Hand-over after the visit to a group of rehabilitation clinics

They need a stationary machine that tests and trains a patient's joint at a controlled speed, with a chair, a powered lever and a screen. Knee work comes first, left and right, seated. The back must also lie flat. The clinics run the machines themselves and pay for repairs, so worn parts must be changeable on site by their technicians. We would build 200 a year.

What they ask for:
- 600 N m at the lever for short efforts, 250 N m sustained, up to 500 degrees a second. It must yield to the patient and also move a passive limb of 25 kg.
- Patients up to 160 kg (1,600 N on the seat).
- Shin cuff adjustable from 225 to 400 mm from the knee's axis; lever axis adjustable over 250 mm of height.
- Knee movement from straight to 90 degrees bent while the other leg is held.
- Travel limits set for each patient in steps of 10 degrees or finer. They must hold if the controls fail. Patient and therapist each need a way to stop the machine.
- One therapist sets up a new patient in five minutes, without tools.
- At floor level no more than 2.4 x 0.75 m; parked height under 1.85 m. No floor anchors. Mass 320 kg.
- One 230 V single-phase socket, 2,000 W. IEC 60601-1 applies.
- It must take their existing attachments, on 31.75 mm square bars, and a VESA 100 monitor.

Price: they will pay about 40,000 euros, which leaves us about 18,000 for parts and assembly.

Our shop is the usual one for medical equipment: machining, sheet metal, welding, painting, woodwork, upholstery and electrical assembly. Regular suppliers offer castings, forgings, extrusions, mouldings, printed parts, grinding, plating and circuit boards.

## Design

**1. The loads start at the cuff**

The drive I choose below peaks at 684 N m. With the cuff at its shortest reach, 0.20 m, that is 684 / 0.20 = 3,420 N on the shin. The shin sits 505 mm in front of the head's column, so the column must resist 3,420 x 0.505 = 1,730 N m. This case sizes the lever, bearings, locks and column.

The second case is a patient pushing back. About 950 N on the headrest, 0.84 m above the hinge, gives 800 N m.

**2. Lift the head, not the patient**

Something must change height to bring the joint onto the lever's axis. Lifting the chair means 160 kg of patient plus nearly 100 kg of chair, about 2.5 kN. The head, yoke and column come to about 78 kg, or 765 N. One gas spring of 730 to 845 N balances that, so a therapist can lift it by hand over 300 mm. The chair moves only on the level, 750 mm along a floor rail.

Only the lever is powered. Motors on the other axes would add drives, cables and safety circuits that the cost aim cannot carry. Those axes are set by hand and locked.

**3. A small motor and a 40:1 reducer**

A direct-drive motor needs no gears. My servo has 2.5 kg of stator and rotor for 19 N m. Scaled to 684 N m that is 36 times as much, about 90 kg, on a head that has to be lifted. I use the small motor with a coaxial planetary reducer:

- Peak: 19 x 40 x 0.9 = 684 N m. Sustained: 8.2 x 40 x 0.9 = 295 N m.
- Speed: 500 degrees a second is 83.3 rpm, so the motor turns at 3,333 rpm.
- A friction limiter set to 20 N m passes 20 x 40 x 0.9 = 720 N m, below the reducer's 750 N m by 4%. If its setting strays further, the reducer's 2,000 N m for emergency stops must cover it.
- A 20 N m brake holds about 800 N m at the lever.

A 1,000 N m torque flange drives the output shaft through a 32 mm square, which keeps bending out of the measurement. Two 30209 taper bearings, back to back, take the bending. At the front bearing the 45 mm journal sees 3,420 x 0.29 m / 8,950 mm³ = 110 MPa in bending. The seat's notch makes that about 275 MPa, against some 400 MPa that 42CrMo4 endures.

**4. One column, one clamp**

A slide plus a turntable would need two locks, each fit for the cuff's load. A round column of 114 mm lifts and turns in the same acetal bush, and one split collar with brake linings locks both motions. An M20 screw with a lever at each end closes it. I estimate 1,950 N m with 100 N on a lever, still to be tested. If it slips, the head swings with a leg strapped to it, so it should hold 1.5 times the load, 2,600 N m. That is missed. Levers a third longer would give the force, but the linings, 10,800 mm² in all, would then bear 2,600,000 / (0.4 x 57 x 10,800) = 10.6 MPa, and they are rated for 10. So the clamp needs taller linings in a taller collar as well as longer levers; their sizes, and their room under the lid and beside the lever arm, have to be worked out. The chair's swivel uses the same collar, sleeve and bush, which shortens the spares list. To keep that, the taller collar needs room there too: its guide ring now clears the spindle's shoulder by only 1.3 mm.

The head tilts in a yoke folded from 19 mm S355 plate. The trunnion seats are bored after bending, because a fold cannot hold them in line. A 14 mm pin locks the tilt 90 mm from its axis: 1,730 / 0.09 = 19.2 kN, or about 126 MPa in shear. Bending at its root governs, 19.2 kN x 4.8 mm / 264 mm³ = 350 MPa. Its 42CrMo4 bears that once, but the sharp root makes it about 700 MPa, so repeated full loads would crack it. It needs a thicker lock screw with a rounded root.

**5. A lever that is twisted as well as bent**

The shin is 213 mm to the side of the lever, so the bar carries 3,420 x 0.213 = 728 N m of torsion. In the 31.75 mm tube with 3 mm walls that is 147 MPa of shear, equivalent to about 255 MPa. S235 would yield; the bar is S355. The 25 mm cross bar sees about 290 MPa where it leaves its stub, so it is 42CrMo4 and pressed in, with no weld. Repeated full loads would still crack it: the press fit's notch makes about 725 MPa. It must be 32 mm thick there, in a larger stub, which brings that down to about 345 MPa. The tube's life at its pin holes has to be worked out. Eleven holes at 25 mm set the cuff from 203 to 453 mm.

**6. Travel limits that do not need the controller**

Two steel stops sit on a fixed dial with 48 holes, giving 7.5 degree steps. A sprung pin locks each. If control is lost at full speed, the limiter releases the rotor, and I estimate that 35 J reach a polyurethane buffer at up to 15 kN. That is to be tested.

The red button on the head and a hand switch each open a two-channel safety circuit. Two processors watch torque and angle, and either can stop the drive.

**7. Chair and floor frame**

The carriage runs on two size 25 rails, 190 mm apart. With 1,600 N half a metre to one side, the worst block carries about 2.8 kN against a rating of 26.5 kN. A foot board releases a toothed rack that locks the travel.

The seat slides 200 mm and tilts 10 degrees; the back shifts 150 mm by crank and reclines 90 degrees. Two lockable gas struts hold it. Upright, their line passes 64 mm from the hinge, so 800 N m gives 12.5 kN, or 6.2 kN each against a 10 kN lock. Nearly flat, 1,600 N on the headrest gives up to 7.9 kN each.

Deck, carriage and head drum are aluminium to save mass. The deck alone is 11 kg instead of 32 kg in steel.

**8. Power and cables**

A 2 kVA isolation transformer feeds the drive. The cabinet keeps the electrics behind a steel bulkhead, and each unit that needs earthing has a wire of its own. One 25 mm hose runs from the head to the cabinet with the motor, brake, signal and stop cables. A finger inside the column ends the swivel at 170 degrees each way, before the hose winds up.

**9. How it is made at 200 a year**

- Frames, cabinet and chair: laser-cut plate and sawn standard tube, welded. Cast frames would need patterns and still need machining.
- Rail seats: milled after welding, since welding distorts them.
- Drum, housings, shafts, dial: turned from bar or thick tube; the output shaft's two bearing seats in one chucking.
- Stops, collars, trunnion blocks: milled.
- Cushions and pads: moulded foam. Lid: vacuum-formed with 3 degrees of draft. These justify simple tools.
- Rear cap and switch recess: sintered PA12, with no tool.
- Bought: motor, reducer, limiter, sensor, brake, bearings, rails, gas springs, buckles, electrical units.

**10. Assembly and service**

1. Weld the frames; bolt rail and cabinet base together; fit the feet.
2. Fit rails, pedal, rack, carriage arms, deck and carriage.
3. Build the chair upward from its column.
4. Fit pedestal, electrics and cabinet; lower the column over its gas spring.
5. Build the head on the bench, from the reducer outward, and hang it in the yoke.
6. Add range stops, lever, console and the outside cables; calibrate with dead weights.

The deck comes off with four screws for greasing. Lining wear is taken up at the clamp nut, with the levers left on.

**11. Check against the brief**

- 600 N m short: met, 684 N m. 250 N m sustained: 295 N m by the motor's rating; its heating inside the head is to be tested.
- 500 degrees a second: not shown. It needs 3,333 rpm, and the motor's 2.5 kW at 8.2 N m means about 2,900; its top speed, and its torque there, must be had from the supplier.
- 25 kg limb: met, 25 x 9.81 x 0.453 = 111 N m. Yielding to the patient: to be tested.
- 160 kg patient: guides have ample margin; frame to be load-tested. Under a foot at its edge the deck may touch the carriage; whether the 2.8 mm gap is enough has to be worked out.
- Cuff 225 to 400 mm: met, 203 to 453 mm.
- Axis height 250 mm: met, 300 mm.
- Left and right knee: to be tested; the chair swivels all round and the restraint turns over. Back flat: met, 90 degrees, but the catch described under "No anchors" allows it only along the rail, where the lever can't be lined up with a knee or hip. If the clinics test patients lying down, the chair needs a folding leg to the floor instead, which would stand outside the floor size.
- Knee to 90 degrees with the other leg held: estimated clear to nearly 100 degrees; to be tested. Beyond that the restraint comes off.
- Limit steps: met, 7.5 degrees. Holding after a control failure: to be tested.
- Two ways to stop: both fitted; whether the hand switch's coiled lead reaches the patient everywhere is to be tested.
- Five-minute set-up: to be tested. No tools: met.
- Floor size: met, about 2.13 x 0.66 m including the foot board; chair, lever and console reach out above it. Height: met, 1.64 m.
- No anchors: missed at the worst place. With the chair across the rail, the seat slid back and the back flat, about 700 N on the headrest could tip the machine. Nobody may sit there. Someone will, so a catch must let the back recline past a safe angle only with the chair along the rail, and keep the chair there until the back is up again; that angle, and how far the chair may be turned off the rail's line, have to be worked out for 1,600 N on the headrest. The model below still lacks this catch and the stronger column clamp, tilt lock screw and cross bar, and it can't be released without them all.
- 320 kg: missed, at an estimated 368 kg. The steel base is the largest share, and it also steadies the machine. Taking 48 kg out of it would make tipping easier, so I put it to the clinics: can they accept 368 kg?
- 230 V, 2,000 W: missed if 250 N m must be sustained at 500 degrees a second, which is 2.2 kW before losses; the clinics must say how long they need both. Full torque at full speed is 6 kW, so it is possible only in short strokes, to be tested.
- IEC 60601-1: missed while the machine can tip, so the catch comes first; the rest to be tested.
- 31.75 mm bars and VESA 100: met, sockets 32.1 mm inside, holes 100 mm apart.
- Changeable wear parts: buffers and cushions unscrew. Linings are glued in and bushes pressed in; changing them on site is to be tested.
- Cost: not costed; parts and hours have to be priced against 18,000 euros. One powered axis, standard stock, shared clamp parts and few tools serve it.

design.py (build123d, millimetres) builds the pieces and their assembly, and ends with product, the parts list, where each made piece names the folder of its shop programs. Its other words: bodies: what moves as one, the first standing still; joins: how the copies of a body hold; joints: a tree, each at 0 in the pose drawn; stops: copies that meet at the end of a range; loops: pins that close a linkage; couples: gears, screws, belts and cables; followers: pushed along until they touch; springs: their two ends; cables: drawn only; order: each copy with the way it comes from, and how far; show: about six seconds of the product at work; carries: the load of its use; yearly: how many are made in a year; spec: the ratings, loads, sizes and flows of such a product; drives: what moves each axis; tools: tool points with their payload; unit: two parts of one bought reducer or screw; tolerances: datums, sizes and fits that matter, by piece. Part 1 of 7:

FILE: design.py
"""Isokinetic joint tester and trainer: a dynamometer head on a lifting column, and a chair on a floor rail."""

import functools
import math

from build123d import *


# ---------------------------------------------------------------- stock and standards
T08, T15, T3, T5, T6, T10, T13, T16, T19 = 0.76, 1.52, 3.04, 4.76, 6.35, 9.53, 12.7, 15.88, 19.05  # sheet and plate
PITCH = {3: 0.5, 4: 0.7, 5: 0.8, 6: 1, 8: 1.25, 10: 1.5, 12: 1.75, 16: 2, 20: 2.5}
TAP_DRILL = {3: 2.5, 4: 3.3, 5: 4.2, 6: 5, 8: 6.8, 10: 8.5, 12: 10.2, 16: 14, 20: 17.5}
CLEAR = {3: 3.4, 4: 4.5, 5: 5.5, 6: 6.6, 8: 9, 10: 11, 12: 13.5}
DOWEL_SEAT, PRESS = 7.97, 0.04  # holds a dowel of 8; interference of pressed bars and bushes
DOWEL_SLIP, DOWEL_POSITION = 0.03, 0.025  # a dowel's slip hole is reamed so much over; the zone that holds each hole of a pair
SINK = 2.24  # ISO 10642 head, in diameters
BAR, SOCKET, WALL, CORNER = 31.75, 38.1, 3, 4  # square attachment tube and its socket; wall and corner of box tube
SOCKET_STOCK_WALL = 3.175  # the sockets are broached from this to WALL, which also takes out the tube's seam
SOCKET_L, BOSS_D, BOSS_L = 150, 19.05, 12
WEBBING, WEBBING_T, VINYL, PLY = 50, 1.5, 1, 12

# ---------------------------------------------------------------- pose
HEAD_YAW, CHAIR_YAW, CONSOLE_YAW, CHAIR_X = -40, -40, -40, 790
ARM_DROP, CUFF_REACH, LIFT_SET, SLIDE_SET = 31, 278, 60, 40
STOP_ANGLES = (191.25, 333.75)  # on the dial, anticlockwise from its right side

# ---------------------------------------------------------------- floor rail
DECK_X0, DECK_X1, DECK_W, DECK_Z = 160, 1300, 380, 140
DECK_L, BED_X = DECK_X1 - DECK_X0, (DECK_X0 + DECK_X1) / 2
BED_L = DECK_L - 2 * T13
SPINE, SPINE_WALL = 82.55, 2
FLOOR_Z = DECK_Z - T10 - SPINE
BASE_Z = FLOOR_Z - T3
PAN_TOP, TRAVEL = 112, 750
RAIL_Y, RAIL_L, RAIL_PITCH, RAIL_BAR = 95, 1100, 60, 28.575
RAIL_SKIM, SLIDE_SKIM, SKIM_R = 1.5, 0.8, 5.6  # the rails' seats and shoulders are milled after welding
RAIL_Z = FLOOR_Z + RAIL_BAR - RAIL_SKIM
GUIDES = {  # profile rails: rail width and height; block height, gap, width, length and holes along and across; screw, counterbore, depth of the block's threads
    25: dict(w=23, h=22, top=40, gap=5.5, wide=48, long=84, along=35, across=35, screw=6, head=11, sink=9, thread=8),
    20: dict(w=20, h=17.5, top=30, gap=4.6, wide=44, long=77.5, along=36, across=32, screw=5, head=9.5, sink=8.5, thread=6)}
RAIL_HOLES = [(RAIL_PITCH * (k - 8.5), 0) for k in range(18)]
BUFFER_D, BUFFER_L, NEAR_BUFFER_L, BUFFER_Z = 15, 10, 40, 106.5  # the longer buffers keep the seat's handle off the lift column
BLOCK_X = (BED_L - BUFFER_L - NEAR_BUFFER_L - TRAVEL - GUIDES[25]["long"]) / 2
TRAVEL_X = BED_X + (NEAR_BUFFER_L - BUFFER_L) / 2
END_BOLTS, COUPLING_BOLTS = [(y, 72) for y in (-160, -20, 20, 160)], [(y, 72) for y in (-135, -62, 62, 135)]
OUTRIGGER_W, OUTRIGGER_Z, OUTRIGGER_TIP = 640, (22, 86), 70
GLIDES, GLIDE_H = [(s * (OUTRIGGER_W / 2 - 15), T16 / 2) for s in (-1, 1)], OUTRIGGER_Z[0]
DECK_SCREWS = [(x, y) for x in (-546, 546) for y in (-25, 25)]  # clear of the mat, so that the deck comes off for greasing
MAT_L, MAT_W, MAT_T = 1070, 312, 1
RAIL_SCALE_L, RAIL_SCALE_W = TRAVEL + 10, 9
RIVET_NUT, RIVET_NUT_L = 9, 12
RAIL_FEET = [(x, y) for x in (285, 1235) for y in (-165, 165)]
PAD_L, PAD_W = 63.5, 38.1
PEDAL_Y, PEDAL_Z, PEDAL_SWING, PEDAL_ARM_X = -135, 74, 10, (735, 1170)
PEDAL_ARM_W, PEDAL_ARM_H, PEDAL_ARM_L, PEDAL_WINDOW = 19.05, 15.875, 135, 32
PEDAL_TOP = PEDAL_Z + PEDAL_ARM_H / 2
RACK_Y, KICK_Y = -38, -123  # from the pedal's pivot
PEDAL_SPRING_X, PEDAL_SPRING_D, PEDAL_SPRING_WIRE, PEDAL_SPRING_L = (695, 775, 1090, 1135), 12.6, 1.8, PEDAL_TOP - FLOOR_Z
KICK_X0, KICK_X1, KICK_FLAT, KICK_SLOPE, KICK_W, EDGE_BAR_W, EDGE_BAR_H = 670, 1242, 22, 20, 64, 19.05, 7.938
LUG_W, LUG_H = 22.225, 40
RACK_X0, RACK_L, RACK_W, RACK_H, RACK_SEAT = 350, 832, 12.7, 25.4, 13
RACK_STOP, RACK_STOP_Z, RACK_PLAY = (25.4, 19.05, 30), 68, 0.3
NOTCH_PITCH, NOTCH_W, NOTCH_DEEP = 15, 8, 6.5
PAWL_X, PAWL_Y, PAWL_L, PAWL_W, PAWL_H, PAWL_TOOTH, PAWL_SCREWS = 20, PEDAL_Y + RACK_Y + 6, 80, 31.75, 12.7, 7.4, [(-30, -8), (30, -8)]

# ---------------------------------------------------------------- carriage
CARRIAGE_L, CARRIAGE_W, SKIRT_H = 350, 480, 52
ARM_Z = RAIL_Z + GUIDES[25]["top"]
CARRIAGE_Z = ARM_Z + 2 * T13 + T16
CARRIAGE_ARM_L, CARRIAGE_ARM_Y, SPACER_Y, SPACER_W = 330, (66, 230), 211, 31.75
SPACER_HOLES = [(x, 0) for x in (-135, -30, 30, 135)]
FLANGE_D, FLANGE_PCD, PILLAR_D, PILLAR_WALL = 240, 200, 139.7, 3

# ---------------------------------------------------------------- cabinet and its base
CABINET_X0, CABINET_X1, CABINET_Y, CABINET_Z, CABINET_R = -795, -110, 248.5, 495, 10
BEAM_H, BEAM_W = 76.2, 50.8
BEAM_TOP = BASE_Z + BEAM_H
BEAM_L, CROSS_BEAM_L = CABINET_X1 - CABINET_X0, 2 * (CABINET_Y - BEAM_W)
BASE_FEET = [(x, y) for x in (-720, -158) for y in (-222, 222)]
PLINTH_X = DECK_X0 - T13
PLINTH_SLANT = math.degrees(math.atan2(CABINET_Y - DECK_W / 2, PLINTH_X - CABINET_X1))
CHEEK_L = math.hypot(CABINET_Y - DECK_W / 2, PLINTH_X - CABINET_X1) - 2
PLINTH_H = DECK_Z - T3 - BASE_Z
PEDESTAL_Z = BASE_Z + T13
SIDE_Z, SIDE_TOP, SIDE_FLANGE, FACET_X = 98, 485, 35, -42
SIDE_SCREWS = [(x, 108) for x in (-740, -560, -380, -200)]
NOSE_R, NOSE_LEG, WINDOW_TURN, WINDOW_W, WINDOW_Z = 155, 55, 54, 72, (330, 476)
NOSE_SCREW_TURN, NOSE_SCREW_Z, NOSE_TAB_W = 80, 159, 16
LID_T, LID_H, LID_R, LID_GAP, LID_DRAFT = 3, 25, 10, 3, 3
LID_SCREW_Z, LID_HOLE, LID_WASHER_D, LID_WASHER_T = 477.5, 7, 12, 1.6
LID_SCREWS, LID_SLOPE = [(x, LID_SCREW_Z) for x in (-700, -200)], math.tan(math.radians(LID_DRAFT))
LID_SPACER_T = LID_GAP - (LID_SCREW_Z - CABINET_Z + LID_H) * LID_SLOPE  # sponge washers fill the gap at the screws
HOSE_AT, START_AT, CONSOLE_GLAND_AT, HOSE_D, HOSE_GLAND_D, GLAND_D = (-183, -117), (-140, -150), (-655, 180), 25, 32, 25
RECESS_AT, RECESS_W, RECESS_H, RECESS_DEEP, RECESS_WALL = (-316, 369), 80, 60, 22, 2.5
SWIVEL_SCALE_D, SWIVEL_SCALE_BORE = 180, 118
DOOR_W, DOOR_Z = 474, (125, 468)
DOOR_SCREWS = [(y, z) for y in (-226, 226) for z in (145, 297, 449)]
FAN_AT, FAN, FAN_HOLES, INLET_AT, BREAKER_AT, INLET_HOLES = (-110, 380), 120, 105, (60, 170), (0, 280), 44
INLET_SCREWS = [(x + s * INLET_HOLES / 2, z) for x, z in (INLET_AT, BREAKER_AT) for s in (-1, 1)]
HATCH_X, HATCH_Z, HATCH_LAP, HATCH_T = (-660, -190), (160, 430), 18, 3
HATCH_SCREWS = [(x, z) for x in (HATCH_X[0] - 9, sum(HATCH_X) / 2, HATCH_X[1] + 9) for z in (HATCH_Z[0] - 9, HATCH_Z[1] + 9)]
LID_RIB_X, LID_RIB_H, BULKHEAD_X, BULKHEAD_T = (-620, -490, -360, -230), 30, -124, 0.91
CHASSIS_X, CHASSIS_L, CHASSIS_W, CHASSIS_Z = -395, 510, 470, BEAM_TOP + T5
CHASSIS_SCREWS, EARTH_AT, EARTH_SHIM = [(x, y) for x in (-235, 235) for y in (-220, 220)], (-230, 10), 0.8
UNITS = {  # electrical units on the chassis: place, and length, width and height of the case
    "Servo drive": ((130, 170), (170, 85, 190)), "Braking resistor": ((130, 95), (165, 40, 25)), "Power supply": ((130, 10), (159, 97, 30)),
    "Mains filter": ((130, -180), (100, 55, 45)), "Computer": ((-125, 165), (180, 115, 55)), "Inrush limiter": ((-190, 70), (70, 36, 72)),
    "Contactor": ((-75, 70), (77, 45, 86)), "Safety relay": ((-130, 15), (99, 23, 112))}
EARTH_WAYS = ("Mains filter", "Transformer", "shell", "frame", "inlet", "chassis", "door", "head", "Power supply", "Computer", "Braking resistor", "Servo drive")  # one wire in each
EARTH_BAR_AT, EARTH_BAR, EARTH_PITCH, EARTH_BAR_SCREWS = (8, -30), (10, 124, 10), 8, [(0, -56), (0, 56)]
TRANSFORMER_AT, TRANSFORMER_D, TRANSFORMER_H = (-125, -115), 200, 105
CONTROL_AT, CONTROL_L, CONTROL_W, STANDOFF_H, PCB = (130, -95), 180, 80, 8, 1.6
CONTROL_HOLES = [(x, y) for x in (-85, 5, 85) for y in (-35, 35)]
STANDOFFS = [(CONTROL_AT[0] + x, CONTROL_AT[1] + y) for x, y in CONTROL_HOLES]
CONTROL_PLUGS = {"supply": (66, 30), "servo drive": (42, 30), "computer": (18, 30), "safety relay": (-6, 30), "drive enable": (-30, 30), "watchdog": (-62, 30),
                 "fan": (-6, -30), "head": (50, -30), "brake": (72, -30)}

# ---------------------------------------------------------------- guide, clamp and levers of the lift column and of the chair's swivel
JOURNAL, JOURNAL_PLAY, BUSH_D, BUSH_L, BUSH_FIT = 114, 0.12, 124, 74, 0.1
SLEEVE_D, SLEEVE_L, SLEEVE_RECESS = 152, 86, 8
COLLAR_D, COLLAR_H, COLLAR_PCD, EAR_X, EAR_W, SLIT, CLAMP_X = 160, 44.45, 138, 119, 92, 8, 93
LINING, LINING_ARC, SHOULDER_D, SHOULDER_L, CLAMP_CORE, CLAMP_RELIEF = 3, (5, 130), 34, 10, 16.4, (-24, -17)
NEEDLE_D, NEEDLE_T = 35, 4  # AXK 2035 between two AS washers
CLAMP_NUT, CLAMP_NUT_PCD, CLAMP_NUT_HOLES = (26, 16, 44, 8), 36, 12  # body and its length, flange and its thickness
CLAMP_TIP = -EAR_W / 2 - CLAMP_NUT[3] - 3
LINING_SQUEEZE, GUIDE_TAPE, RING_SEAT, COLLAR_DOWEL_DEEP = 0.02, 2, 4.4, 14
COLLAR_BORE, RING_BORE = JOURNAL + 2 * LINING, JOURNAL + JOURNAL_PLAY + 2 * GUIDE_TAPE
COLLAR_ANGLES, COLLAR_DOWEL_ANGLES = (150, 180, 210), (165, 195)
LIFT_COLLAR_Z, CHAIR_COLLAR_Z = 433, 475
LEVER_SHAFT, LEVER_PIN, LIFT_SHAFT_L, SWIVEL_SHAFT_L, RECLINE_SHAFT_L = 15.875, 6, 344, 160, 296
LINK_L, LINK_HUB, HANDLE_D, HANDLE_WALL, HANDLE_SPLAY, HANDLE_TIP, PLUG_HEAD = 85, 16, 22.225, 1.6, 62, 102, 3
HANDLE_KNEE, RECLINE_KNEE = 170, 235  # from the shaft to the handle's bend
LIFT_LEVER_SET, SWIVEL_LEVER_SET, HANDLE_TWIST = -3, 26, 22
LIFT_SWING, SWIVEL_SWING = 110, 80  # from locked to free; so far the swivel's levers clear the struts wherever the seat stands
LIFT_LEVER_END, SWIVEL_LEVER_END = 235, 96.2  # where they meet the lid and the strut's lug; past locked, the lift's levers have 58 degrees of room
LIFT, COLUMN_L, COLUMN_WALL, CAP_L, CAP_W = 300, 482, 6.35, 117, 200
COLUMN_Z = PEDESTAL_Z + LIFT_SET
YOKE_Z = COLUMN_Z + COLUMN_L + T13
PEDESTAL_L = LIFT_COLLAR_Z - SLEEVE_L + SLEEVE_RECESS - PEDESTAL_Z
COLUMN_BORE, HEAD_SWING = 114.3 - 2 * COLUMN_WALL, 170
TWIST_POST_D, TWIST_POST_L, TWIST_FINGER_H = 50.8, LIFT + 35, 25.4
GAS_TUBE_D, GAS_ROD_D, GAS_TUBE_L, PISTON_L = 28, 10, 400, 15

# ---------------------------------------------------------------- yoke and head; stations are along the output axis, from the tilt axis
SHAFT_Z, YOKE_Y, CHEEK_R, YOKE_R, YOKE_WAIST = 820, 173, 66, 38, 45
YOKE_H = SHAFT_Z - YOKE_Z
YOKE_BOLTS = [(x, y) for x in (-30, 30) for y in (-80, 80)]
TRUNNION_D, TRUNNION_T, TRUNNION_PCD, TRUNNION_NECK, TRUNNION_PIN = 85, 12, 66, 44, 30
TRUNNION_SEAT = YOKE_Y - 2  # the cheeks are faced and bored in line after bending
BALANCE_T, BALANCE_W, BALANCE_R, BALANCE_ROOT, BALANCE_TURNS, BALANCE_HOOK, BALANCE_PIN = 4.2, 12, 54, 270, 5, 16, (-47, -38)  # the head's spiral spring
DRAG_R, DRAG_D, DRAG_PAD_T, DRAG_SPRING_T, DRAG_THREAD, DRAG_SCREW_L = 60, 20, 8, 3.2, 22, 11  # the tilt's friction pad
BLOCK_FLAT, BLOCK_FACE, BLOCK_L, BLOCK_H, GREASE_AT = 96, 141, 110, 120, 124
BALANCE_SLOT = (BLOCK_FACE - 3, BLOCK_FACE + BALANCE_W + 3.5)  # in the trunnion, for the spiral spring's hook
BLOCK_BOLTS = [(x, y) for x in (-38, 38) for y in (-18, 18)]
DISC_D, DISC_LOCK_R, DISC_PIN, LOCK_THREAD, TILT, TILT_STEP = 138, 90, 14, 20, (-45, 90), 15
TILT_STOP_R, TILT_STOP_D, DISC_DOWELS, DISC_DOWEL_SEAT = 54, 10, [(0, -34), (0, 34)], 11.97
DISC_BOLTS = [(x, y) for x in (-17, 17) for y in (-30, 30)]
DRUM_D, DRUM_Z0, DRUM_Z1, DRUM_STEP = 202, -82, 212, 14
DRUM_REAR_BORE, DRUM_FRONT_BORE, WEB_Z0, WEB_Z1, REDUCER_D, REDUCER_PCD = 170, 172, 60, 84, 140, 154
LEAD_WAY, LEAD_WAY_R, LEAD_WAY_ANGLES = 12, 78.5, {"read head": 270, "torque sensor": 315}  # each passes its lead's plug
STOP_BUTTON_Z, STOP_BUTTON_SEAT, STOP_BUTTON_D, STOP_BUTTON_L, STOP_BUTTON_WAY = -15, 98, 44, 18, 26
STOP_BUTTON_SCREWS = [(0, -17.5), (0, 17.5)]
CAP_Z, CAP_R, CAP_WALL, CAP_BOSS, CAP_GLAND_TURN = -164, 55, 3, 10, 115
CAP_SCREW_ANGLES = (30, 150, 270)
DRUM_EARTH_R, DRUM_EARTH_ANGLE = 91, 55
AMP_L, AMP_W, AMP_Y, AMP_Z, AMP_HOLES = 60, 36, -43, -155, [(-26, 3), (26, 3)]
AMP_PLUGS = {"hose": (-17, -13), "torque sensor": (17, -13), "read head": (0, -13)}
MOTOR_D, MOTOR_Z0, MOTOR_Z1, MOTOR_PILOT, MOTOR_PCD, SHIELD_PCD, SHIELD_T = 139, -78, 14, 110, 80, 127, 18
STATOR_D, STATOR_BORE, STATOR_Z0, STATOR_Z1, END_TURNS, ROTOR_BORE, ROTOR_LAND, ROTOR_WAIST = 115, 87, -62, -12, 6.5, 72, 8, 36
MOTOR_BEARING, MOTOR_BEARING_Z = (25, 52, 15), (-91, -3)  # 6205
PRELOAD_T, MOTOR_EARTH_R = 2, 61  # the rear bearing floats on a wave washer
MOTOR_JOURNAL, MOTOR_BEARING_SEAT = MOTOR_BEARING[0] + 0.012, MOTOR_BEARING[1] - 0.02  # k5 and M7
BRAKE_Z, BRAKE_D, BRAKE_L, BRAKE_PCD, BRAKE_BORE = MOTOR_Z0 - SHIELD_T, 103, 42.8, 90, 19
ENCODER_Z, ENCODER_L, ENCODER_BORE, ENCODER_HOLES = BRAKE_Z - BRAKE_L, 16, 10, [(-29, 0), (29, 0)]
INPUT_D, KEY, KEY_L, KEY_SEAT, KEY_Z = 22, 6, 20, 3.5, (-109, 31)
RATIO, MOTOR_RATED, MOTOR_PEAK, EFFICIENCY = 40, 8.2, 19, 0.9
CUFF_FORCE = round(1000 * MOTOR_PEAK * RATIO * EFFICIENCY / CUFF_REACH)  # N, at the peak torque
SENSOR_D, SENSOR_Z0, SENSOR_Z1, SENSOR_PCD, SQUARE = 120, 126, 162, 100, 32
TAPER, TAPER_BACKS = (45, 85, 20.75), (197, 207)  # 30209, back to back
TAPER_JOURNAL, TAPER_SEAT = TAPER[0] + 0.02, TAPER[1] - 0.04  # m5 and N7
HOUSING_Z0, HOUSING_Z1, NOSE_D, SEAL, SEAL_Z = 178, 250, 126, (90, 110, 12), 237
DIAL_D, DIAL_Z0, DIAL_WEB, DIAL_Z1, DIAL_PCD = 270, 218, 232, 242, 187
DIAL_HOLES, DIAL_HOLE, DIAL_HOLE_R, TRACK_R, TRACK_W, TRACK_DEEP, TICK_R = 48, 12, 120, 109, 5.7, 4, (100.8, 105)
TICK_W, TICK_DEEP = 1.2, 0.3
DIAL_DOWELS = [(-DIAL_PCD / 2, 0), (DIAL_PCD / 2, 0)]
STOP_W, STOP_R0, STOP_R1, STOP_LEG, STOP_TOP, STOP_PLAY, STRIKE_R, STRIKE_Z = 32, 102, 172, 254, 271, 0.2, 157, 256
STOP_FIN, STOP_FLOOR, STOP_BUFFER_D, STOP_BUFFER_L = 12, 240, 30, 25
STOP_SCREWS = [(STRIKE_R, -9), (STRIKE_R, 9)]
STOP_GUIDES = [(math.sqrt(TRACK_R ** 2 - 10 ** 2), y) for y in (-10, 10)]
KNOB_SCREW_Z, STOP_PLATE_Z = (DIAL_Z0 + DIAL_Z1) / 2, DIAL_Z0 - STOP_PLAY - T6
STOP_PIN_L, STOP_PULL, STOP_LAND, STOP_STEM = STOP_LEG - STOP_PLATE_Z, 37, 4, 8  # the stops' plungers
STOP_SPRING_D, STOP_SPRING_WIRE, STOP_SPRING_L = 14, 1.1, 58
BARREL_D, BARREL_BORE, BARREL_L, BARREL_FLANGE, BARREL_SCREWS = 19, 15.5, STOP_LAND + STOP_SPRING_L + 4, (31, 3), [(0, -12.5), (0, 12.5)]

# ---------------------------------------------------------------- input arm and knee lever
HUB_Z, HUB_D, HUB_T, HUB_PCD, HUB_PILOT, ARM_AXIS = 250.5, 96, 12, 70, 30, 292
HUB_ANGLES = (62, 90, 118, 242, 270, 298)
HUB_DOWELS = [(-HUB_PCD / 2, 0), (HUB_PCD / 2, 0)]
REACH, REACH_STEP, ARM_TAIL, KNEE_BAR_L = (200, 450), 25, 60, 480
ARM_TIP = REACH[0] - BAR / 2
PULL_PIN_R, LOCK_SCREW_R, LOCK_STUD, PLUNGER_BOSS_L, STRIKER_L = 128, 106, 45, 23.5, 31.75
STUB_END, CROSS_BAR_D, CROSS_BAR_Z, SHIN_LUG_Z = 375, 25, (ARM_AXIS - BAR / 2, 581), (375, 570)
CROSS_BAR_FIT = CROSS_BAR_D + PRESS
SHIN_PLATE_Y, SHIN_PLATE_Z, SHIN_W, SHIN_PAD_Z, SHIN_PAD_T, SHIN_R, SHIN_Z = 22, (372, 600), 120, (410, 608), 48, 58, 505
SHIN_HOLLOW, CUFF_W, CUFF_T = 20, 100, 3
CLIP_X, CLIP_L, CLIP_SCREW_X, THUMB_PIN_D, THUMB_PIN_L = (WEBBING / 2 + 0.5, SHIN_W / 2 - 1), 50, 34, 6, 32
CUFF_SIDES = (-SHIN_R - 1.5 * CUFF_T - 0.1, SHIN_R + CUFF_T / 2)  # where the cuff passes through pad and plate, from the shin's middle

# ---------------------------------------------------------------- chair: x to the sitter's left, -y forward, from the swivel's axis
SPINDLE_Z, SPINDLE_SHOULDER, THRUST = 443, 461, (40, 60, 13)  # 51108
SWIVEL_Z = CHAIR_COLLAR_Z + COLLAR_H + SLEEVE_L
CHAIR_PILLAR_L = SPINDLE_Z - CARRIAGE_Z
BAND_Z, BAND_W, BAND_ARC = 281, 20, 356
SWIVEL_PLATE_W, SWIVEL_PLATE_Y = 320, (-130, 110)
SLIDE, SLIDE_X, SLIDE_BLOCK_Y, SLIDE_RAIL_Y, SLIDE_RAIL_L = 200, 125, (-85, 65), -70, 440
SLIDE_HOLES = [(RAIL_PITCH * (k - 3), 0) for k in range(7)]
SLIDE_Z = SWIVEL_Z + T13 + GUIDES[20]["top"]
CHANNEL_Z = SLIDE_Z - SLIDE_SKIM
SLIDE_STOPS = [(s * (SLIDE_X + 17), y) for s in (-1, 1) for y in (SLIDE_BLOCK_Y[0] - (SLIDE - SLIDE_SET) - GUIDES[20]["long"] / 2 - 6.5, SLIDE_BLOCK_Y[1] + SLIDE_SET + GUIDES[20]["long"] / 2 + 6.5)]
CHANNEL_X, CHANNEL_Y, CHANNEL_R = 200, (-345, 195.5), 11
HINGE_Y, HINGE_Z, HINGE_D, HINGE_HOLE, HINGE_L = 150, 690, 18.95, 19.05, 453
HINGE_BUSH, LEAD_IN = 22.225, 1.5
LATCH_X, LATCH_Y, LATCH_Z, LATCH_TOOTH_Y, LATCH_SWING, LATCH_GRIP = SWIVEL_PLATE_W / 2 + T10, -12, 607, -50, 11, -60
LATCH_POST_Z, LATCH_POST_Y, LATCH_STOP, LATCH_HOOKS = -190, (-12.7, 25.4), (19, -35), ((45, 0), (10, -170))  # from the latch's pivot
LATCH_SPRING_X, LATCH_SPRING_D, LATCH_SPRING_WIRE = 187, 9, 1
STRIP_Y, STRIP_H, STRIP_PITCH, STRIP_NOTCH, LATCH_TOOTH = (-250, 20), 19, 20, (10.8, 7), 10
SEAT_RAIL_X, SEAT_RAIL_Y, SEAT_TILT = 176.9, (CHANNEL_Y[0] + BAR, 172), 10
PAN_Z = HINGE_Z + BAR / 2
SEAT_PAN_X, SEAT_PAN_Y, TAB_X, TAB_Y, TAB_H = 258, (-392, 110), 267, (-345, -195), 58
TILT_PIN, TILT_LUG, SECTOR_X, SECTOR_STOP_D, TILT_END = (-324, 628), (31.75, 38.1, 38), CHANNEL_X + 3.5, 8, SEAT_TILT + 0.6
SECTOR_SLOT_L, SECTOR_SLOT_W = 19, (17, 12.6)  # toward the hinge; across, with the seat down and raised
INDEX_PLUNGER_D, INDEX_PLUNGER_PITCH, INDEX_PLUNGER_PIN, INDEX_PLUNGER_TRAVEL, INDEX_PLUNGER_THREAD = 20, 1.5, 12, 12, 33  # the seat's tilt lock
INDEX_PLUNGER_AF, INDEX_PLUNGER_HEX, INDEX_PLUNGER_KNOB, INDEX_PLUNGER_KNOBH = 22, 10, 33, 32
SIDE_SOCKET_X, SIDE_SOCKET_Y, LOOP_Y, LOOP_SPAN, LOOP_LEG, LOOP_D, LOOP_Z = 234, -375, -270, 134, 28, 9.525, 745
FRONT_SOCKET_Y, FRONT_SOCKET_Z, KNOB_DOWN = CHANNEL_Y[0] - SOCKET / 2, 590, 40
SEAT_NOTCH_W, SEAT_NOTCH_Y = 70, -190
SIDE_HANDLE = (20, 680, 95, 162)  # root at y and z; out; forward
RESTRAINT_AT, RESTRAINT_ARM_Z, RESTRAINT_Z, RESTRAINT_SLEEVE_L, DROP_Z, ROLLER_Z = (120, -565, 628), 568, (546, 745), 56, (527, 660), 550
RESTRAINT_ARM_X, RESTRAINT_ARM_Y, RESTRAINT_ARM_L = (BAR + SOCKET) / 2, RESTRAINT_AT[1] + SOCKET / 2 + T13, 150  # the arm slides 50 forward and 30 back
ROLLER_X, ROLLER_D, ROLLER_WAIST, ROLLER_BORE, AXLE_D = (176, 346), 96, 82, 24.5, 25.4
COMFORT_T, COMFORT_BACK = 64, 52
CUSHIONS = {  # rows of station, two edges and the height at each edge; the radius of the rim; the T-nuts
    "seat": ([(-265, -400, 115, 98, 50), (-225, -400, 115, 98, 50), (-150, -400, 115, 76, 50), (150, -400, 115, 76, 50), (225, -400, 115, 98, 50), (265, -400, 115, 98, 50)], 33,
             [(x, y) for x in (-110, 110) for y in (-270, 60)]),
    "back": ([(-220, 0, 630, 84, 84), (-165, 0, 630, 86, 86), (-95, 0, 630, 68, 68), (95, 0, 630, 68, 68), (165, 0, 630, 86, 86), (220, 0, 630, 84, 84)], 36,
             [(x, y) for x in (-150, 150) for y in (90, 480)]),
    "head": ([(0, -226, 226, 106, 106), (222, -176, 176, 110, 110)], 40, [(x, y) for x in (55, 165) for y in (-110, 110)])}
SEAMS, SEAM_W, SEAM_DEEP = {"seat": [("X", -253), ("X", 253)], "back": [("X", -207), ("X", 207), ("Y", 443)], "head": [("Z", 95)]}, 3, 0.4
T_NUT = (7.5, 10.5, 19, 1.5)  # barrel and its length, flange and its thickness
BACK_BAR_X, BACK_BAR_W, BACK_BAR_D, BACK_BAR_Z, CROSS_TUBE_Z = 213.2, 25.4, 38.1, (655, 1345), (785, 1315)
CROSS_TUBE_L = 2 * BACK_BAR_X - BACK_BAR_W
FRAME_Y0, FRAME_Y1 = HINGE_Y - BACK_BAR_D / 2, HINGE_Y + BACK_BAR_D / 2
GRAB_Z, GRAB_OUT, GRAB_D = (822, 1256), 45, 12.7
SHIFT, SHIFT_LEAD, GUIDE_Z, LEAD_Z, GUIDE_D = 150, 4, (850, 1250), (900, 1200), 25  # a screw beside each rod, so that neither bush is cocked
ROD_BUSH = (40, 59, 62, 8, 51)  # body and its length, flange and its thickness, screw circle
BACK_T, BACK_W, BACK_LIP = T13, 410, 36  # below plate and board the cushion has a lip of foam only, which yields to the tilted seat
BACK_Y, BACK_Z, HEADREST_Z = FRAME_Y0 - ROD_BUSH[3] - BACK_T, 782, 1420
GUIDE_L = ROD_BUSH[1] + SHIFT
CARRIER_Y = BACK_Y + BACK_T + GUIDE_L
SHIFT_BOX_W, SHIFT_BOX_Y, SHIFT_BOX_Z = 196, 359, (770, 1330)
NUT_PCD, LEAD_BEARING_T, HANDWHEEL_D, HANDWHEEL_Z = 38, 10, 125, 38
PULLEY_D, PULLEY_L, PULLEY_PIN, TIMING_BELT_W, TIMING_BELT_T = 30.7, 22.5, 28.5, 9, 2  # HTD 5M, 20 teeth
GUARD_W, GUARD_H, GUARD_SCREWS = 76, 37, [(-46, sum(LEAD_Z) / 2), (46, sum(LEAD_Z) / 2)]
STRUT_FOOT, STRUT_HEAD, STRUT_EYE, STRUT_NECK, RELEASE_SWING = (212, 606), (225, 1090), 30, 27, 40
STRUT_HEAD_BAR, STRUT_TIP, STRUT_TRAVEL = (34.925, 44.45), 10, 150
CAM_FLAT, CAM_W, VALVE_D, VALVE_L, VALVE_TRAVEL = 4.8, 7.938, 4, 25, 3.5
SHAFT_BOSS_D, SHAFT_BOSS_L, AXLE_BUSH, SHAFT_BUSH, SHAFT_BUSH_L = 38.1, 20, 28, 19.05, 12.7
STRUT_AXLE_D, STRUT_AXLE_BORE, STRUT_AXLE_L = 25, 17.48, RECLINE_SHAFT_L - 2 * T13 - 0.6
RELEASE_X, RELEASE_WINDOW, RELEASE_PIN_L, RELEASE_ARM = 64, 14, 60, 38  # the pins that stop the lever and take its return springs
RETURN_SPRING_D, RETURN_SPRING_WIRE, RETURN_SEAT, RETURN_LUG_L, RETURN_LUG_H = 12, 1.6, 4.25, 26, 19
STRUT_X, STRUT_HEAD_W = (SHIFT_BOX_W + RECLINE_SHAFT_L) / 4 - T13 / 2, (RECLINE_SHAFT_L - SHIFT_BOX_W) / 2 - T13 - 0.6
STRUT_BEAM, STRUT_BEAM_Y, STRUT_BEAM_L, STRUT_PIVOT_L = 38.1, 176.5, 2 * CHANNEL_X, 40
STRUT_L = math.dist(STRUT_FOOT, STRUT_HEAD)
STRUT_STROKE = STRUT_L - math.dist(STRUT_FOOT, (HINGE_Y + STRUT_HEAD[1] - HINGE_Z, HINGE_Z + HINGE_Y - STRUT_HEAD[0]))
STRUT_SPARE = (STRUT_TRAVEL - STRUT_STROKE) / 2  # left at each end when the back bars meet their stops
BELT_X, BELT_ANCHOR, BELT_TILT, BELT_REACH, BUCKLE_W = 230, (80, 850), 25, 298, 72
BRACKET_SCREWS, ANCHOR_SLOT, ANCHOR_BAR, SEWN_LAP = [(185, -13), (185, 13)], 31, (37, 45), 50
STRAP_X, STRAP_Z, STRAP_CHEST, ADJUSTER_DOWN, STRAP_TAIL, STRAP_KNEE, STRAP_LOOP = 110, 1418.5, (-100, 1270), 150, 190, 95, 4.6
ADJUSTER_T, ADJUSTER_BARS, LIE = 4.5, ((-19, -14), (-7, -2), (9, 14)), WEBBING_T / 2 + 0.05  # LIE: from a strap's middle to what it lies on
STRAP_SCREW_Z = STRAP_Z - LIE - ANCHOR_BAR[1]
THIGH_W, THIGH_T, THIGH_Z, THIGH_BEND, THIGH_GAP = 100, 3, 872, 95, 12

# ---------------------------------------------------------------- console: x toward its user, from the post's axis
POST_AT, POST_D, POST_TOP, CONSOLE_SLEEVE_D, CONSOLE_SLEEVE_Z = (-715, 200), 50.8, 1400, 57.15, 915
POST_WALL, CONSOLE_SLEEVE_WALL, GUSSET_L, GUSSET_H = 2, 2.8, 300, 38
POST_FOOT, POST_BOLTS = ((-75, 50), (-70, 45)), [(-55, -52), (-55, 25), (36, 28)]
TRAY_Z, TRAY_X, TRAY_Y, SHELF_DROP, SHELF_POST = 958, (215, 378), (-125, 295), 16, (335, 255)
KEYBOARD_AT, KEYBOARD, MOUSE_AT, HAND_SWITCH_AT, HAND_SWITCH_H = (302, 128), (135, 320, 22), (432, 292), (268, -58), 84
MONITOR_X, MONITOR_Y, MONITOR_Z, MONITOR, VESA, BRACKET_Z = 198, 16, 1322, (480, 326, 18), 100, 1235


# ================================================================ features
def span(size):
    return size if isinstance(size, tuple) else (-size / 2, size / 2)


def spot(axis, level, at):
    """The point at that level on an axis; at gives its other two coordinates, in the order x, y, z."""
    return Vector({"X": (level, at[0], at[1]), "Y": (at[0], level, at[1]), "Z": (at[0], at[1], level)}[axis])


def unit(way):
    return spot(way[-1], -1 if way[0] == "-" else 1, (0, 0))


def facing(way, level=0, at=(0, 0)):
    """A place whose z points that way."""
    return Location(Plane(spot(way[-1], level, at), x_dir=(0, 1, 0) if way[-1] == "X" else (1, 0, 0), z_dir=unit(way)))


def polar(r, angle):
    return (r * math.cos(math.radians(angle)), r * math.sin(math.radians(angle)))


def circle_of(pcd, count, start=0):
    return [polar(pcd / 2, start + 360 * k / count) for k in range(count)]


def grid(dx, dy, about=(0, 0)):
    return [(about[0] + sx * dx / 2, about[1] + sy * dy / 2) for sx in (-1, 1) for sy in (-1, 1)]


def turn_about(point, centre, angle):
    r, start = math.dist(point, centre), math.degrees(math.atan2(point[1] - centre[1], point[0] - centre[0]))
    return tuple(c + v for c, v in zip(centre, polar(r, start + angle)))


def route(corners, closed=False):
    """Lines and arcs through (point, radius) corners."""
    stops = []
    for k, (p, r) in enumerate(corners):
        if not r:
            stops.append((p, None, p))
            continue
        back, on = (corners[k - 1][0] - p).normalized(), (corners[(k + 1) % len(corners)][0] - p).normalized()
        half = math.radians(back.get_angle(on)) / 2
        stops.append((p + back * (r / math.tan(half)), p + (back + on).normalized() * (r / math.sin(half) - r), p + on * (r / math.tan(half))))
    edges = []
    for k, (start, middle, end) in enumerate(stops):
        if middle is not None:
            edges.append(Edge.make_three_point_arc(start, middle, end))
        following = stops[(k + 1) % len(stops)][0]
        if (closed or k < len(stops) - 1) and (following - end).length > 1e-6:
            edges.append(Edge.make_line(end, following))
    return Wire(edges)


def outline(points, axis="Z", level=0):
    """A sketch across an axis; a point's third number is the radius of that corner."""
    return Face(route([(spot(axis, level, p), p[2] if len(p) > 2 else 0) for p in points], closed=True))


def oblong(x, y, r=0):
    (x0, x1), (y0, y1) = span(x), span(y)
    return [(x0, y0, r), (x1, y0, r), (x1, y1, r), (x0, y1, r)]


def mirrored(half):
    """The outline whose right half is given, from the bottom up."""
    return [*half, *[(-p[0], *p[1:]) for p in reversed(half)]]


def bent(points, t):
    """The section of sheet t thick along a middle line; a point's third number is the inside radius of its bend."""
    sides = []
    for side in (1, -1):
        sides.append([])
        for k, p in enumerate(points):
            here = Vector(p[0], p[1])
            before = (here - Vector(*points[k - 1][:2])).normalized() if k else None
            after = (Vector(*points[k + 1][:2]) - here).normalized() if k < len(points) - 1 else before
            before = after if before is None else before
            shift = Vector(-before.Y - after.Y, before.X + after.X) * (side * t / 2 / (1 + before.dot(after)))
            radius = p[2] + t * (side * before.cross(after).Z < 0) if len(p) > 2 else 0
            sides[-1].append((here.X + shift.X, here.Y + shift.Y, radius))
    return sides[0] + sides[1][::-1]


def prism(points, ends, axis="Z", mode=Mode.ADD):
    start, end = span(ends)
    extrude(outline(points, axis, start), amount=abs(end - start), dir=unit(axis) * math.copysign(1, end - start), mode=mode)


def block(x, y, z, mode=Mode.ADD):
    prism(oblong(x, y), z, mode=mode)


def rod(d, ends, at=((0, 0),), axis="Z", mode=Mode.ADD):
    start, end = span(ends)
    with Locations(*[facing(axis, (start + end) / 2, p) for p in at]):
        Cylinder(d / 2, abs(end - start), mode=mode)


def hole(d, ends, at=((0, 0),), axis="Z"):
    rod(d, ends, at, axis, Mode.SUBTRACT)


def tapped(d, face, depth, at=((0, 0),), axis="Z"):
    """Blind threads, drilled two pitches deeper; depth has the sign of its direction."""
    hole(d, (face, face + depth), at, axis)
    hole(TAP_DRILL[d], (face, face + depth + math.copysign(2 * PITCH[d], depth)), at, axis)


def countersunk(d, face, depth, at, axis="Z"):
    hole(CLEAR[d], (face, face + depth), at, axis)
    with Locations(*[facing(("-" if depth < 0 else "+") + axis, face, p) for p in at]):
        Cone(SINK * d / 2, CLEAR[d] / 2, (SINK * d - CLEAR[d]) / 2, align=(Align.CENTER, Align.CENTER, Align.MIN), mode=Mode.SUBTRACT)


def turned(points, edge=0.5, mode=Mode.ADD):
    """Revolves (radius, z) points about z, and chamfers the square outside corners."""
    way = math.copysign(1, sum(a[0] * b[1] - b[0] * a[1] for a, b in zip(points, points[1:] + points[:1])))
    corners = []
    for k, p in enumerate(points):
        here = Vector(p[0], p[1])
        back, on = Vector(*points[k - 1][:2]) - here, Vector(*points[(k + 1) % len(points)][:2]) - here
        if edge and p[0] and len(p) == 2 and abs(back.dot(on)) < 1e-6 and way * on.cross(back).Z > 0 and min(back.length, on.length) > 2.2 * edge:
            corners += [tuple(here + v.normalized() * edge)[:2] for v in (back, on)]
        else:
            corners.append(p)
    revolve(outline(corners, "Y"), Axis.Z, mode=mode)


def stepped(*steps):
    """The half section of a solid shaft: a station, then a diameter and the next station, and so on."""
    points = [(0, steps[0])]
    for start, d, end in zip(steps[0::2], steps[1::2], steps[2::2]):
        points += [(d / 2, start), (d / 2, end)]
    return points + [(0, steps[-1])]


def hollow(outside, inside):
    """The half section between two stepped ones."""
    return stepped(*outside)[1:-1] + stepped(*inside)[-2:0:-1]


def ring(d, bore, ends, edge=0):
    start, end = span(ends)
    turned(hollow((start, d, end), (start, bore, end)), edge)


def groove(d, over, ends):
    turned(hollow((ends[0], over + 2, ends[1]), (ends[0], d, ends[1])), 0, Mode.SUBTRACT)


def box_tube(w, h, ends, axis="Z", wall=WALL, r=CORNER):
    prism(oblong(w, h, r), ends, axis)
    prism(oblong(w - 2 * wall, h - 2 * wall, max(r - wall, 0)), ends, axis, Mode.SUBTRACT)


def bent_rod(corners, d, wall=0):
    path = route([(Vector(p[:3]), p[3] if len(p) > 3 else 0) for p in corners])
    across = Plane(corners[0][:3], z_dir=Vector(corners[1][:3]) - Vector(corners[0][:3]))
    bores = [Wire.make_circle(d / 2 - wall, across)] if wall else []
    sweep(Face(Wire.make_circle(d / 2, across), bores), path=path)


def slots(length, width, ends, places, mode=Mode.SUBTRACT):
    """Round-ended slots along the x of each place."""
    start, end = span(ends)
    slot = outline(oblong(length, width, width / 2), "Z", start)
    add([Solid.extrude(slot, Vector(0, 0, end - start)).moved(place) for place in places], mode=mode)


def hexagon(flats, ends, mode=Mode.ADD):
    prism(circle_of(flats / math.cos(math.pi / 6), 6), ends, mode=mode)


@functools.cache
def pad(name, inset=0.0, floor=0.0):
    """An upholstered form along x on z = floor, inset from the outside of its cover; its sides lean in by 2 degrees."""
    rows, rim, _ = CUSHIONS[name]
    first, last, lean = rows[0][0] + rim, rows[-1][0] - rim, math.tan(math.radians(2))
    count = round((last - first) / 22)
    ends = [polar(rim - inset, angle) for angle in (15, 40, 65)]
    stations = [*[(first - c, rim - inset - s) for c, s in ends], *[(first + (last - first) * k / count, 0) for k in range(count + 1)], *[(last + c, rim - inset - s) for c, s in ends[::-1]]]
    sections = []
    for x, drop in stations:
        a, b = next((a, b) for a, b in zip(rows, rows[1:]) if x <= b[0])
        t = (x - a[0]) / (b[0] - a[0])
        t = t * t * (3 - 2 * t) if len(rows) > 2 else t
        y0, y1, h0, h1 = (u + (v - u) * t for u, v in zip(a[1:], b[1:]))
        y0, y1, h0, h1, r = y0 + inset + drop, y1 - inset - drop, h0 - inset - drop, h1 - inset - drop, rim - inset - 0.9 * drop
        corners = [(y0 + floor * lean, floor, 0), (y0 + h0 * lean, h0, r), (y1 - h1 * lean, h1, r), (y1 - floor * lean, floor, 0)]
        sections.append(route([(Vector(x, y, z), radius) for y, z, radius in corners], closed=True))
    return Solid.make_loft(sections)


def seat_notch(grow):
    return oblong(SEAT_NOTCH_W + 2 * grow, (-500, SEAT_NOTCH_Y + grow), SEAT_NOTCH_W / 2 + grow)


# ================================================================ floor rail
def make_rail_pan():
    side, high = (DECK_W - T3) / 2, PAN_TOP - BASE_Z
    sill = PEDAL_Z - (DECK_W / 2 + PEDAL_Y) * math.tan(math.radians(PEDAL_SWING)) - PEDAL_ARM_H / 2 / math.cos(math.radians(PEDAL_SWING))
    with BuildPart() as pan:
        prism(bent([(-side, high), (-side, T3 / 2, T3), (side, T3 / 2, T3), (side, high)], T3), BED_L, "X")
        for x in PEDAL_ARM_X:  # a window's top and sill are the pedal's stops
            prism(oblong((x - BED_X - PEDAL_WINDOW / 2, x - BED_X + PEDAL_WINDOW / 2), (sill - BASE_Z, PEDAL_TOP - BASE_Z), 2), (-DECK_W, -side + T3 / 2), "Y", Mode.SUBTRACT)
        hole(CLEAR[12], (0, T3), [(x - BED_X, y) for x, y in RAIL_FEET])
    return pan.part


def make_spine():
    with BuildPart() as spine:
        box_tube(SPINE, SPINE, BED_L, "X", SPINE_WALL)
        hole(RIVET_NUT, (SPINE / 2 - SPINE_WALL, SPINE / 2), DECK_SCREWS)
    return spine.part


def make_rail_seat():
    with BuildPart() as seat:
        box_tube(RAIL_BAR, RAIL_BAR, BED_L, "X", T6, 3)
        prism(oblong(BED_L - 2, (-RAIL_BAR, GUIDES[25]["w"] / 2), SKIM_R), (RAIL_BAR / 2 - RAIL_SKIM, RAIL_BAR / 2), mode=Mode.SUBTRACT)
        hole(6, (RAIL_BAR / 2 - T6, RAIL_BAR / 2), RAIL_HOLES)
    return seat.part


def make_end_plate():
    with BuildPart() as plate:
        prism(oblong(DECK_W, (0, DECK_Z - T10 - BASE_Z), 2), (0, T13))
        hole(10, (0, T13), [(y, z - BASE_Z) for y, z in END_BOLTS])
        hole(CLEAR[10], (0, T13), [(y, z - BASE_Z) for y, z in COUPLING_BOLTS])
        hole(4, (0, T13), [(y, BUFFER_Z - BASE_Z) for y in (-RAIL_Y, RAIL_Y)])
    return plate.part


def make_outrigger():
    with BuildPart() as bar:
        low, high = OUTRIGGER_Z
        prism(mirrored([(OUTRIGGER_W / 2, 0, 4), (OUTRIGGER_W / 2, OUTRIGGER_TIP - low, 4), (DECK_W / 2, high - low, 50)]), (0, T16))
        tapped(8, 0, 20, GLIDES, "Y")
        hole(CLEAR[10], (0, T16), [(y, z - OUTRIGGER_Z[0]) for y, z in END_BOLTS])
    return bar.part


def make_foot_pad():
    with BuildPart() as pad_:
        block(PAD_L, PAD_W, (0, T13))
        hole(12, (0, T13))
    return pad_.part


def make_deck():
    with BuildPart() as deck:
        prism(oblong(DECK_L, DECK_W, 2), (0, T10))
        countersunk(6, T10, -T10, DECK_SCREWS)
    return deck.part


def make_mat():
    with BuildPart() as mat:
        prism(oblong(MAT_L, MAT_W, MAT_W / 2), (0, MAT_T))
    return mat.part


RAIL_TICKS = [((x, -RAIL_SCALE_W / 2 + 1), (x, 3.5 if x % 50 == 25 else 0)) for x in range(-TRAVEL // 2, TRAVEL // 2 + 1, 10)]


def ticks(lines, top):
    """Marks that the laser engraves in a face that looks up."""
    places = [Pos((a[0] + b[0]) / 2, (a[1] + b[1]) / 2, top) * Rot(0, 0, math.degrees(math.atan2(b[1] - a[1], b[0] - a[0]))) for a, b in lines]
    add([place * Solid.make_box(math.dist(a, b), 0.4, 0.5, Plane((-math.dist(a, b) / 2, -0.2, -0.25))) for place, (a, b) in zip(places, lines)], mode=Mode.SUBTRACT)


def make_rail_scale():
    with BuildPart() as scale_:
        block(RAIL_SCALE_L, RAIL_SCALE_W, (0, T08))
        ticks(RAIL_TICKS, T08)
    return scale_.part

def make_pedal_lug():
    with BuildPart() as lug:
        block(T13, LUG_W, (0, LUG_H))
        hole(8, T13, [(0, PEDAL_Z - FLOOR_Z)], "X")
    return lug.part


def make_pedal_arm():
    with BuildPart() as arm:
        block(PEDAL_ARM_W, (-PEDAL_ARM_L, 11), PEDAL_ARM_H)
        hole(10.1, PEDAL_ARM_W, axis="X")
        hole(5, PEDAL_ARM_H, [(0, RACK_Y)])
        hole(6, PEDAL_ARM_H, [(0, KICK_Y)])
    return arm.part


KICK_X = (KICK_X0 + KICK_X1) / 2
KICK_SCREWS = [(x - KICK_X, 0) for x in PEDAL_ARM_X]


def make_kick_board():
    run, fall = polar(KICK_W, KICK_SLOPE)
    with BuildPart() as board:
        prism(bent([(EDGE_BAR_W / 2, T6 / 2), (-KICK_FLAT, T6 / 2, 10), (-KICK_FLAT - run, T6 / 2 - fall)], T6), KICK_X1 - KICK_X0, "X")
        hole(CLEAR[6], (0, T6), KICK_SCREWS)
    return board.part


def make_kick_edge():
    with BuildPart() as bar:
        block(KICK_X1 - KICK_X0, EDGE_BAR_W, (0, EDGE_BAR_H))
        countersunk(6, EDGE_BAR_H, -EDGE_BAR_H, KICK_SCREWS)
    return bar.part


RACK_NOTCHES = [TRAVEL_X - TRAVEL / 2 + PAWL_X - RACK_X0 + NOTCH_PITCH * k for k in range(-1, TRAVEL // NOTCH_PITCH + 2)]
RACK_SCREWS = [(x - RACK_X0, 0) for x in PEDAL_ARM_X]


def make_rack():
    with BuildPart() as rack:
        block((0, RACK_L), RACK_W, (0, RACK_H))
        with Locations(*[(x, 0, RACK_H) for x in RACK_NOTCHES]):
            Box(NOTCH_W, RACK_W, 2 * NOTCH_DEEP, mode=Mode.SUBTRACT)
        hole(CLEAR[5], (0, RACK_H), RACK_SCREWS)
        hole(9, (RACK_SEAT, RACK_H), RACK_SCREWS)
        tapped(5, 0, 8, [(x - RACK_X0, 0) for x in PEDAL_SPRING_X])
    return rack.part


def make_rack_stop():
    """Welded to the pan's wall at each end of the rack, so that the chair's thrust passes the pedal's pivots by."""
    with BuildPart() as stop:
        block(RACK_STOP[0], (0, RACK_STOP[1]), (0, RACK_STOP[2]))
    return stop.part


def make_pawl():
    with BuildPart() as pawl:
        block(PAWL_L, PAWL_W, (0, PAWL_H / 2))
        with Locations((0, 0, PAWL_H * 3 / 4)), GridLocations(NOTCH_PITCH, 1, 3, 1):
            Box(PAWL_TOOTH, PAWL_W, PAWL_H / 2)
        hole(6, (0, PAWL_H / 2), PAWL_SCREWS)
    return pawl.part


def make_pedal_spring():
    with BuildPart() as spring:
        ring(PEDAL_SPRING_D, PEDAL_SPRING_D - 2 * PEDAL_SPRING_WIRE, (0, PEDAL_SPRING_L))
    return spring.part


# ================================================================ carriage
def block_holes(size, at):
    return [p for centre in at for p in grid(GUIDES[size]["along"], GUIDES[size]["across"], centre)]


ARM_BLOCK_HOLES = block_holes(25, [(-BLOCK_X, -RAIL_Y), (BLOCK_X, -RAIL_Y)])
ARM_PAWL_HOLES = [(PAWL_X + x, PAWL_Y - y) for x, y in PAWL_SCREWS]
FLANGE_BOLTS = circle_of(FLANGE_PCD, 6)


def make_carriage_arm():
    with BuildPart() as arm:
        prism(oblong(CARRIAGE_ARM_L, (-CARRIAGE_ARM_Y[1], -CARRIAGE_ARM_Y[0]), 4), (0, T13))
        countersunk(6, T13, -T13, ARM_BLOCK_HOLES + ARM_PAWL_HOLES)
        hole(CLEAR[8], (0, T13), [(x, -SPACER_Y) for x, _ in SPACER_HOLES])
    return arm.part


def make_carriage_spacer():
    with BuildPart() as spacer:
        block(CARRIAGE_ARM_L, SPACER_W, (0, T16))
        hole(8, (0, T16), SPACER_HOLES)
    return spacer.part


def make_carriage_top():
    with BuildPart() as top:
        prism(oblong(CARRIAGE_L, CARRIAGE_W, 2), (0, T13))
        hole(12, (0, T13), FLANGE_BOLTS)
    return top.part


def make_carriage_skirt():
    with BuildPart() as skirt:
        prism(oblong(CARRIAGE_L, (-SKIRT_H, 0), 2), (0, T6))
    return skirt.part


def make_foot_flange():
    with BuildPart() as flange:
        ring(FLANGE_D, PILLAR_D + 0.2, (0, T13))
        hole(CLEAR[12], (0, T13), FLANGE_BOLTS)
    return flange.part


# ================================================================ cabinet
def base_beam(side):
    """A channel along one side of the cabinet, open toward the middle."""
    with BuildPart() as beam:
        block((0, BEAM_L), (0, -side * BEAM_W), (0, BEAM_H))
        block((0, BEAM_L), (-side * T5, -side * BEAM_W), (T5, BEAM_H - T5), Mode.SUBTRACT)
        hole(5, 2 * T5, [(x - CABINET_X0, z - BASE_Z) for x, z in SIDE_SCREWS], "Y")
        hole(CLEAR[12], (0, T5), [(x - CABINET_X0, y - side * CABINET_Y) for x, y in BASE_FEET if y * side > 0])
        hole(5, (BEAM_H - T5, BEAM_H), [(x + CHASSIS_X - CABINET_X0, y - side * CABINET_Y) for x, y in CHASSIS_SCREWS if y * side > 0])
        if side > 0:
            hole(CLEAR[8], (BEAM_H - T5, BEAM_H), [(x + POST_AT[0] - CABINET_X0, y + POST_AT[1] - CABINET_Y) for x, y in POST_BOLTS[1:]])
    return beam.part


def make_near_beam():
    return base_beam(-1)


def make_far_beam():
    return base_beam(1)


def make_cross_beam():
    with BuildPart() as beam:
        block((0, BEAM_W), CROSS_BEAM_L, (0, BEAM_H))
        block((T5, BEAM_W), CROSS_BEAM_L, (T5, BEAM_H - T5), Mode.SUBTRACT)
        hole(CLEAR[8], (BEAM_H - T5, BEAM_H), [(POST_BOLTS[0][0] + POST_AT[0] - CABINET_X0, POST_BOLTS[0][1] + POST_AT[1])])
    return beam.part


def make_plinth_floor():
    inset = T6 / math.cos(math.radians(PLINTH_SLANT))
    half = [(CROSS_BEAM_L / 2, -140), (CROSS_BEAM_L / 2, CABINET_X1), (CABINET_Y - inset, CABINET_X1), (DECK_W / 2 - inset, PLINTH_X)]
    with BuildPart() as floor:
        prism([(x, y) for y, x in mirrored(half)], (0, T13))
        hole(12, (0, T13), FLANGE_BOLTS)
        hole(10, (0, T13))
        for d, x, y in ((100, -62, 165), (80, 92, 138)):
            hole(d, (0, T13), [(x, -y), (x, y)])
    return floor.part


def make_plinth_cheek():
    with BuildPart() as cheek:
        block(CHEEK_L, (0, PLINTH_H), T6)
    return cheek.part
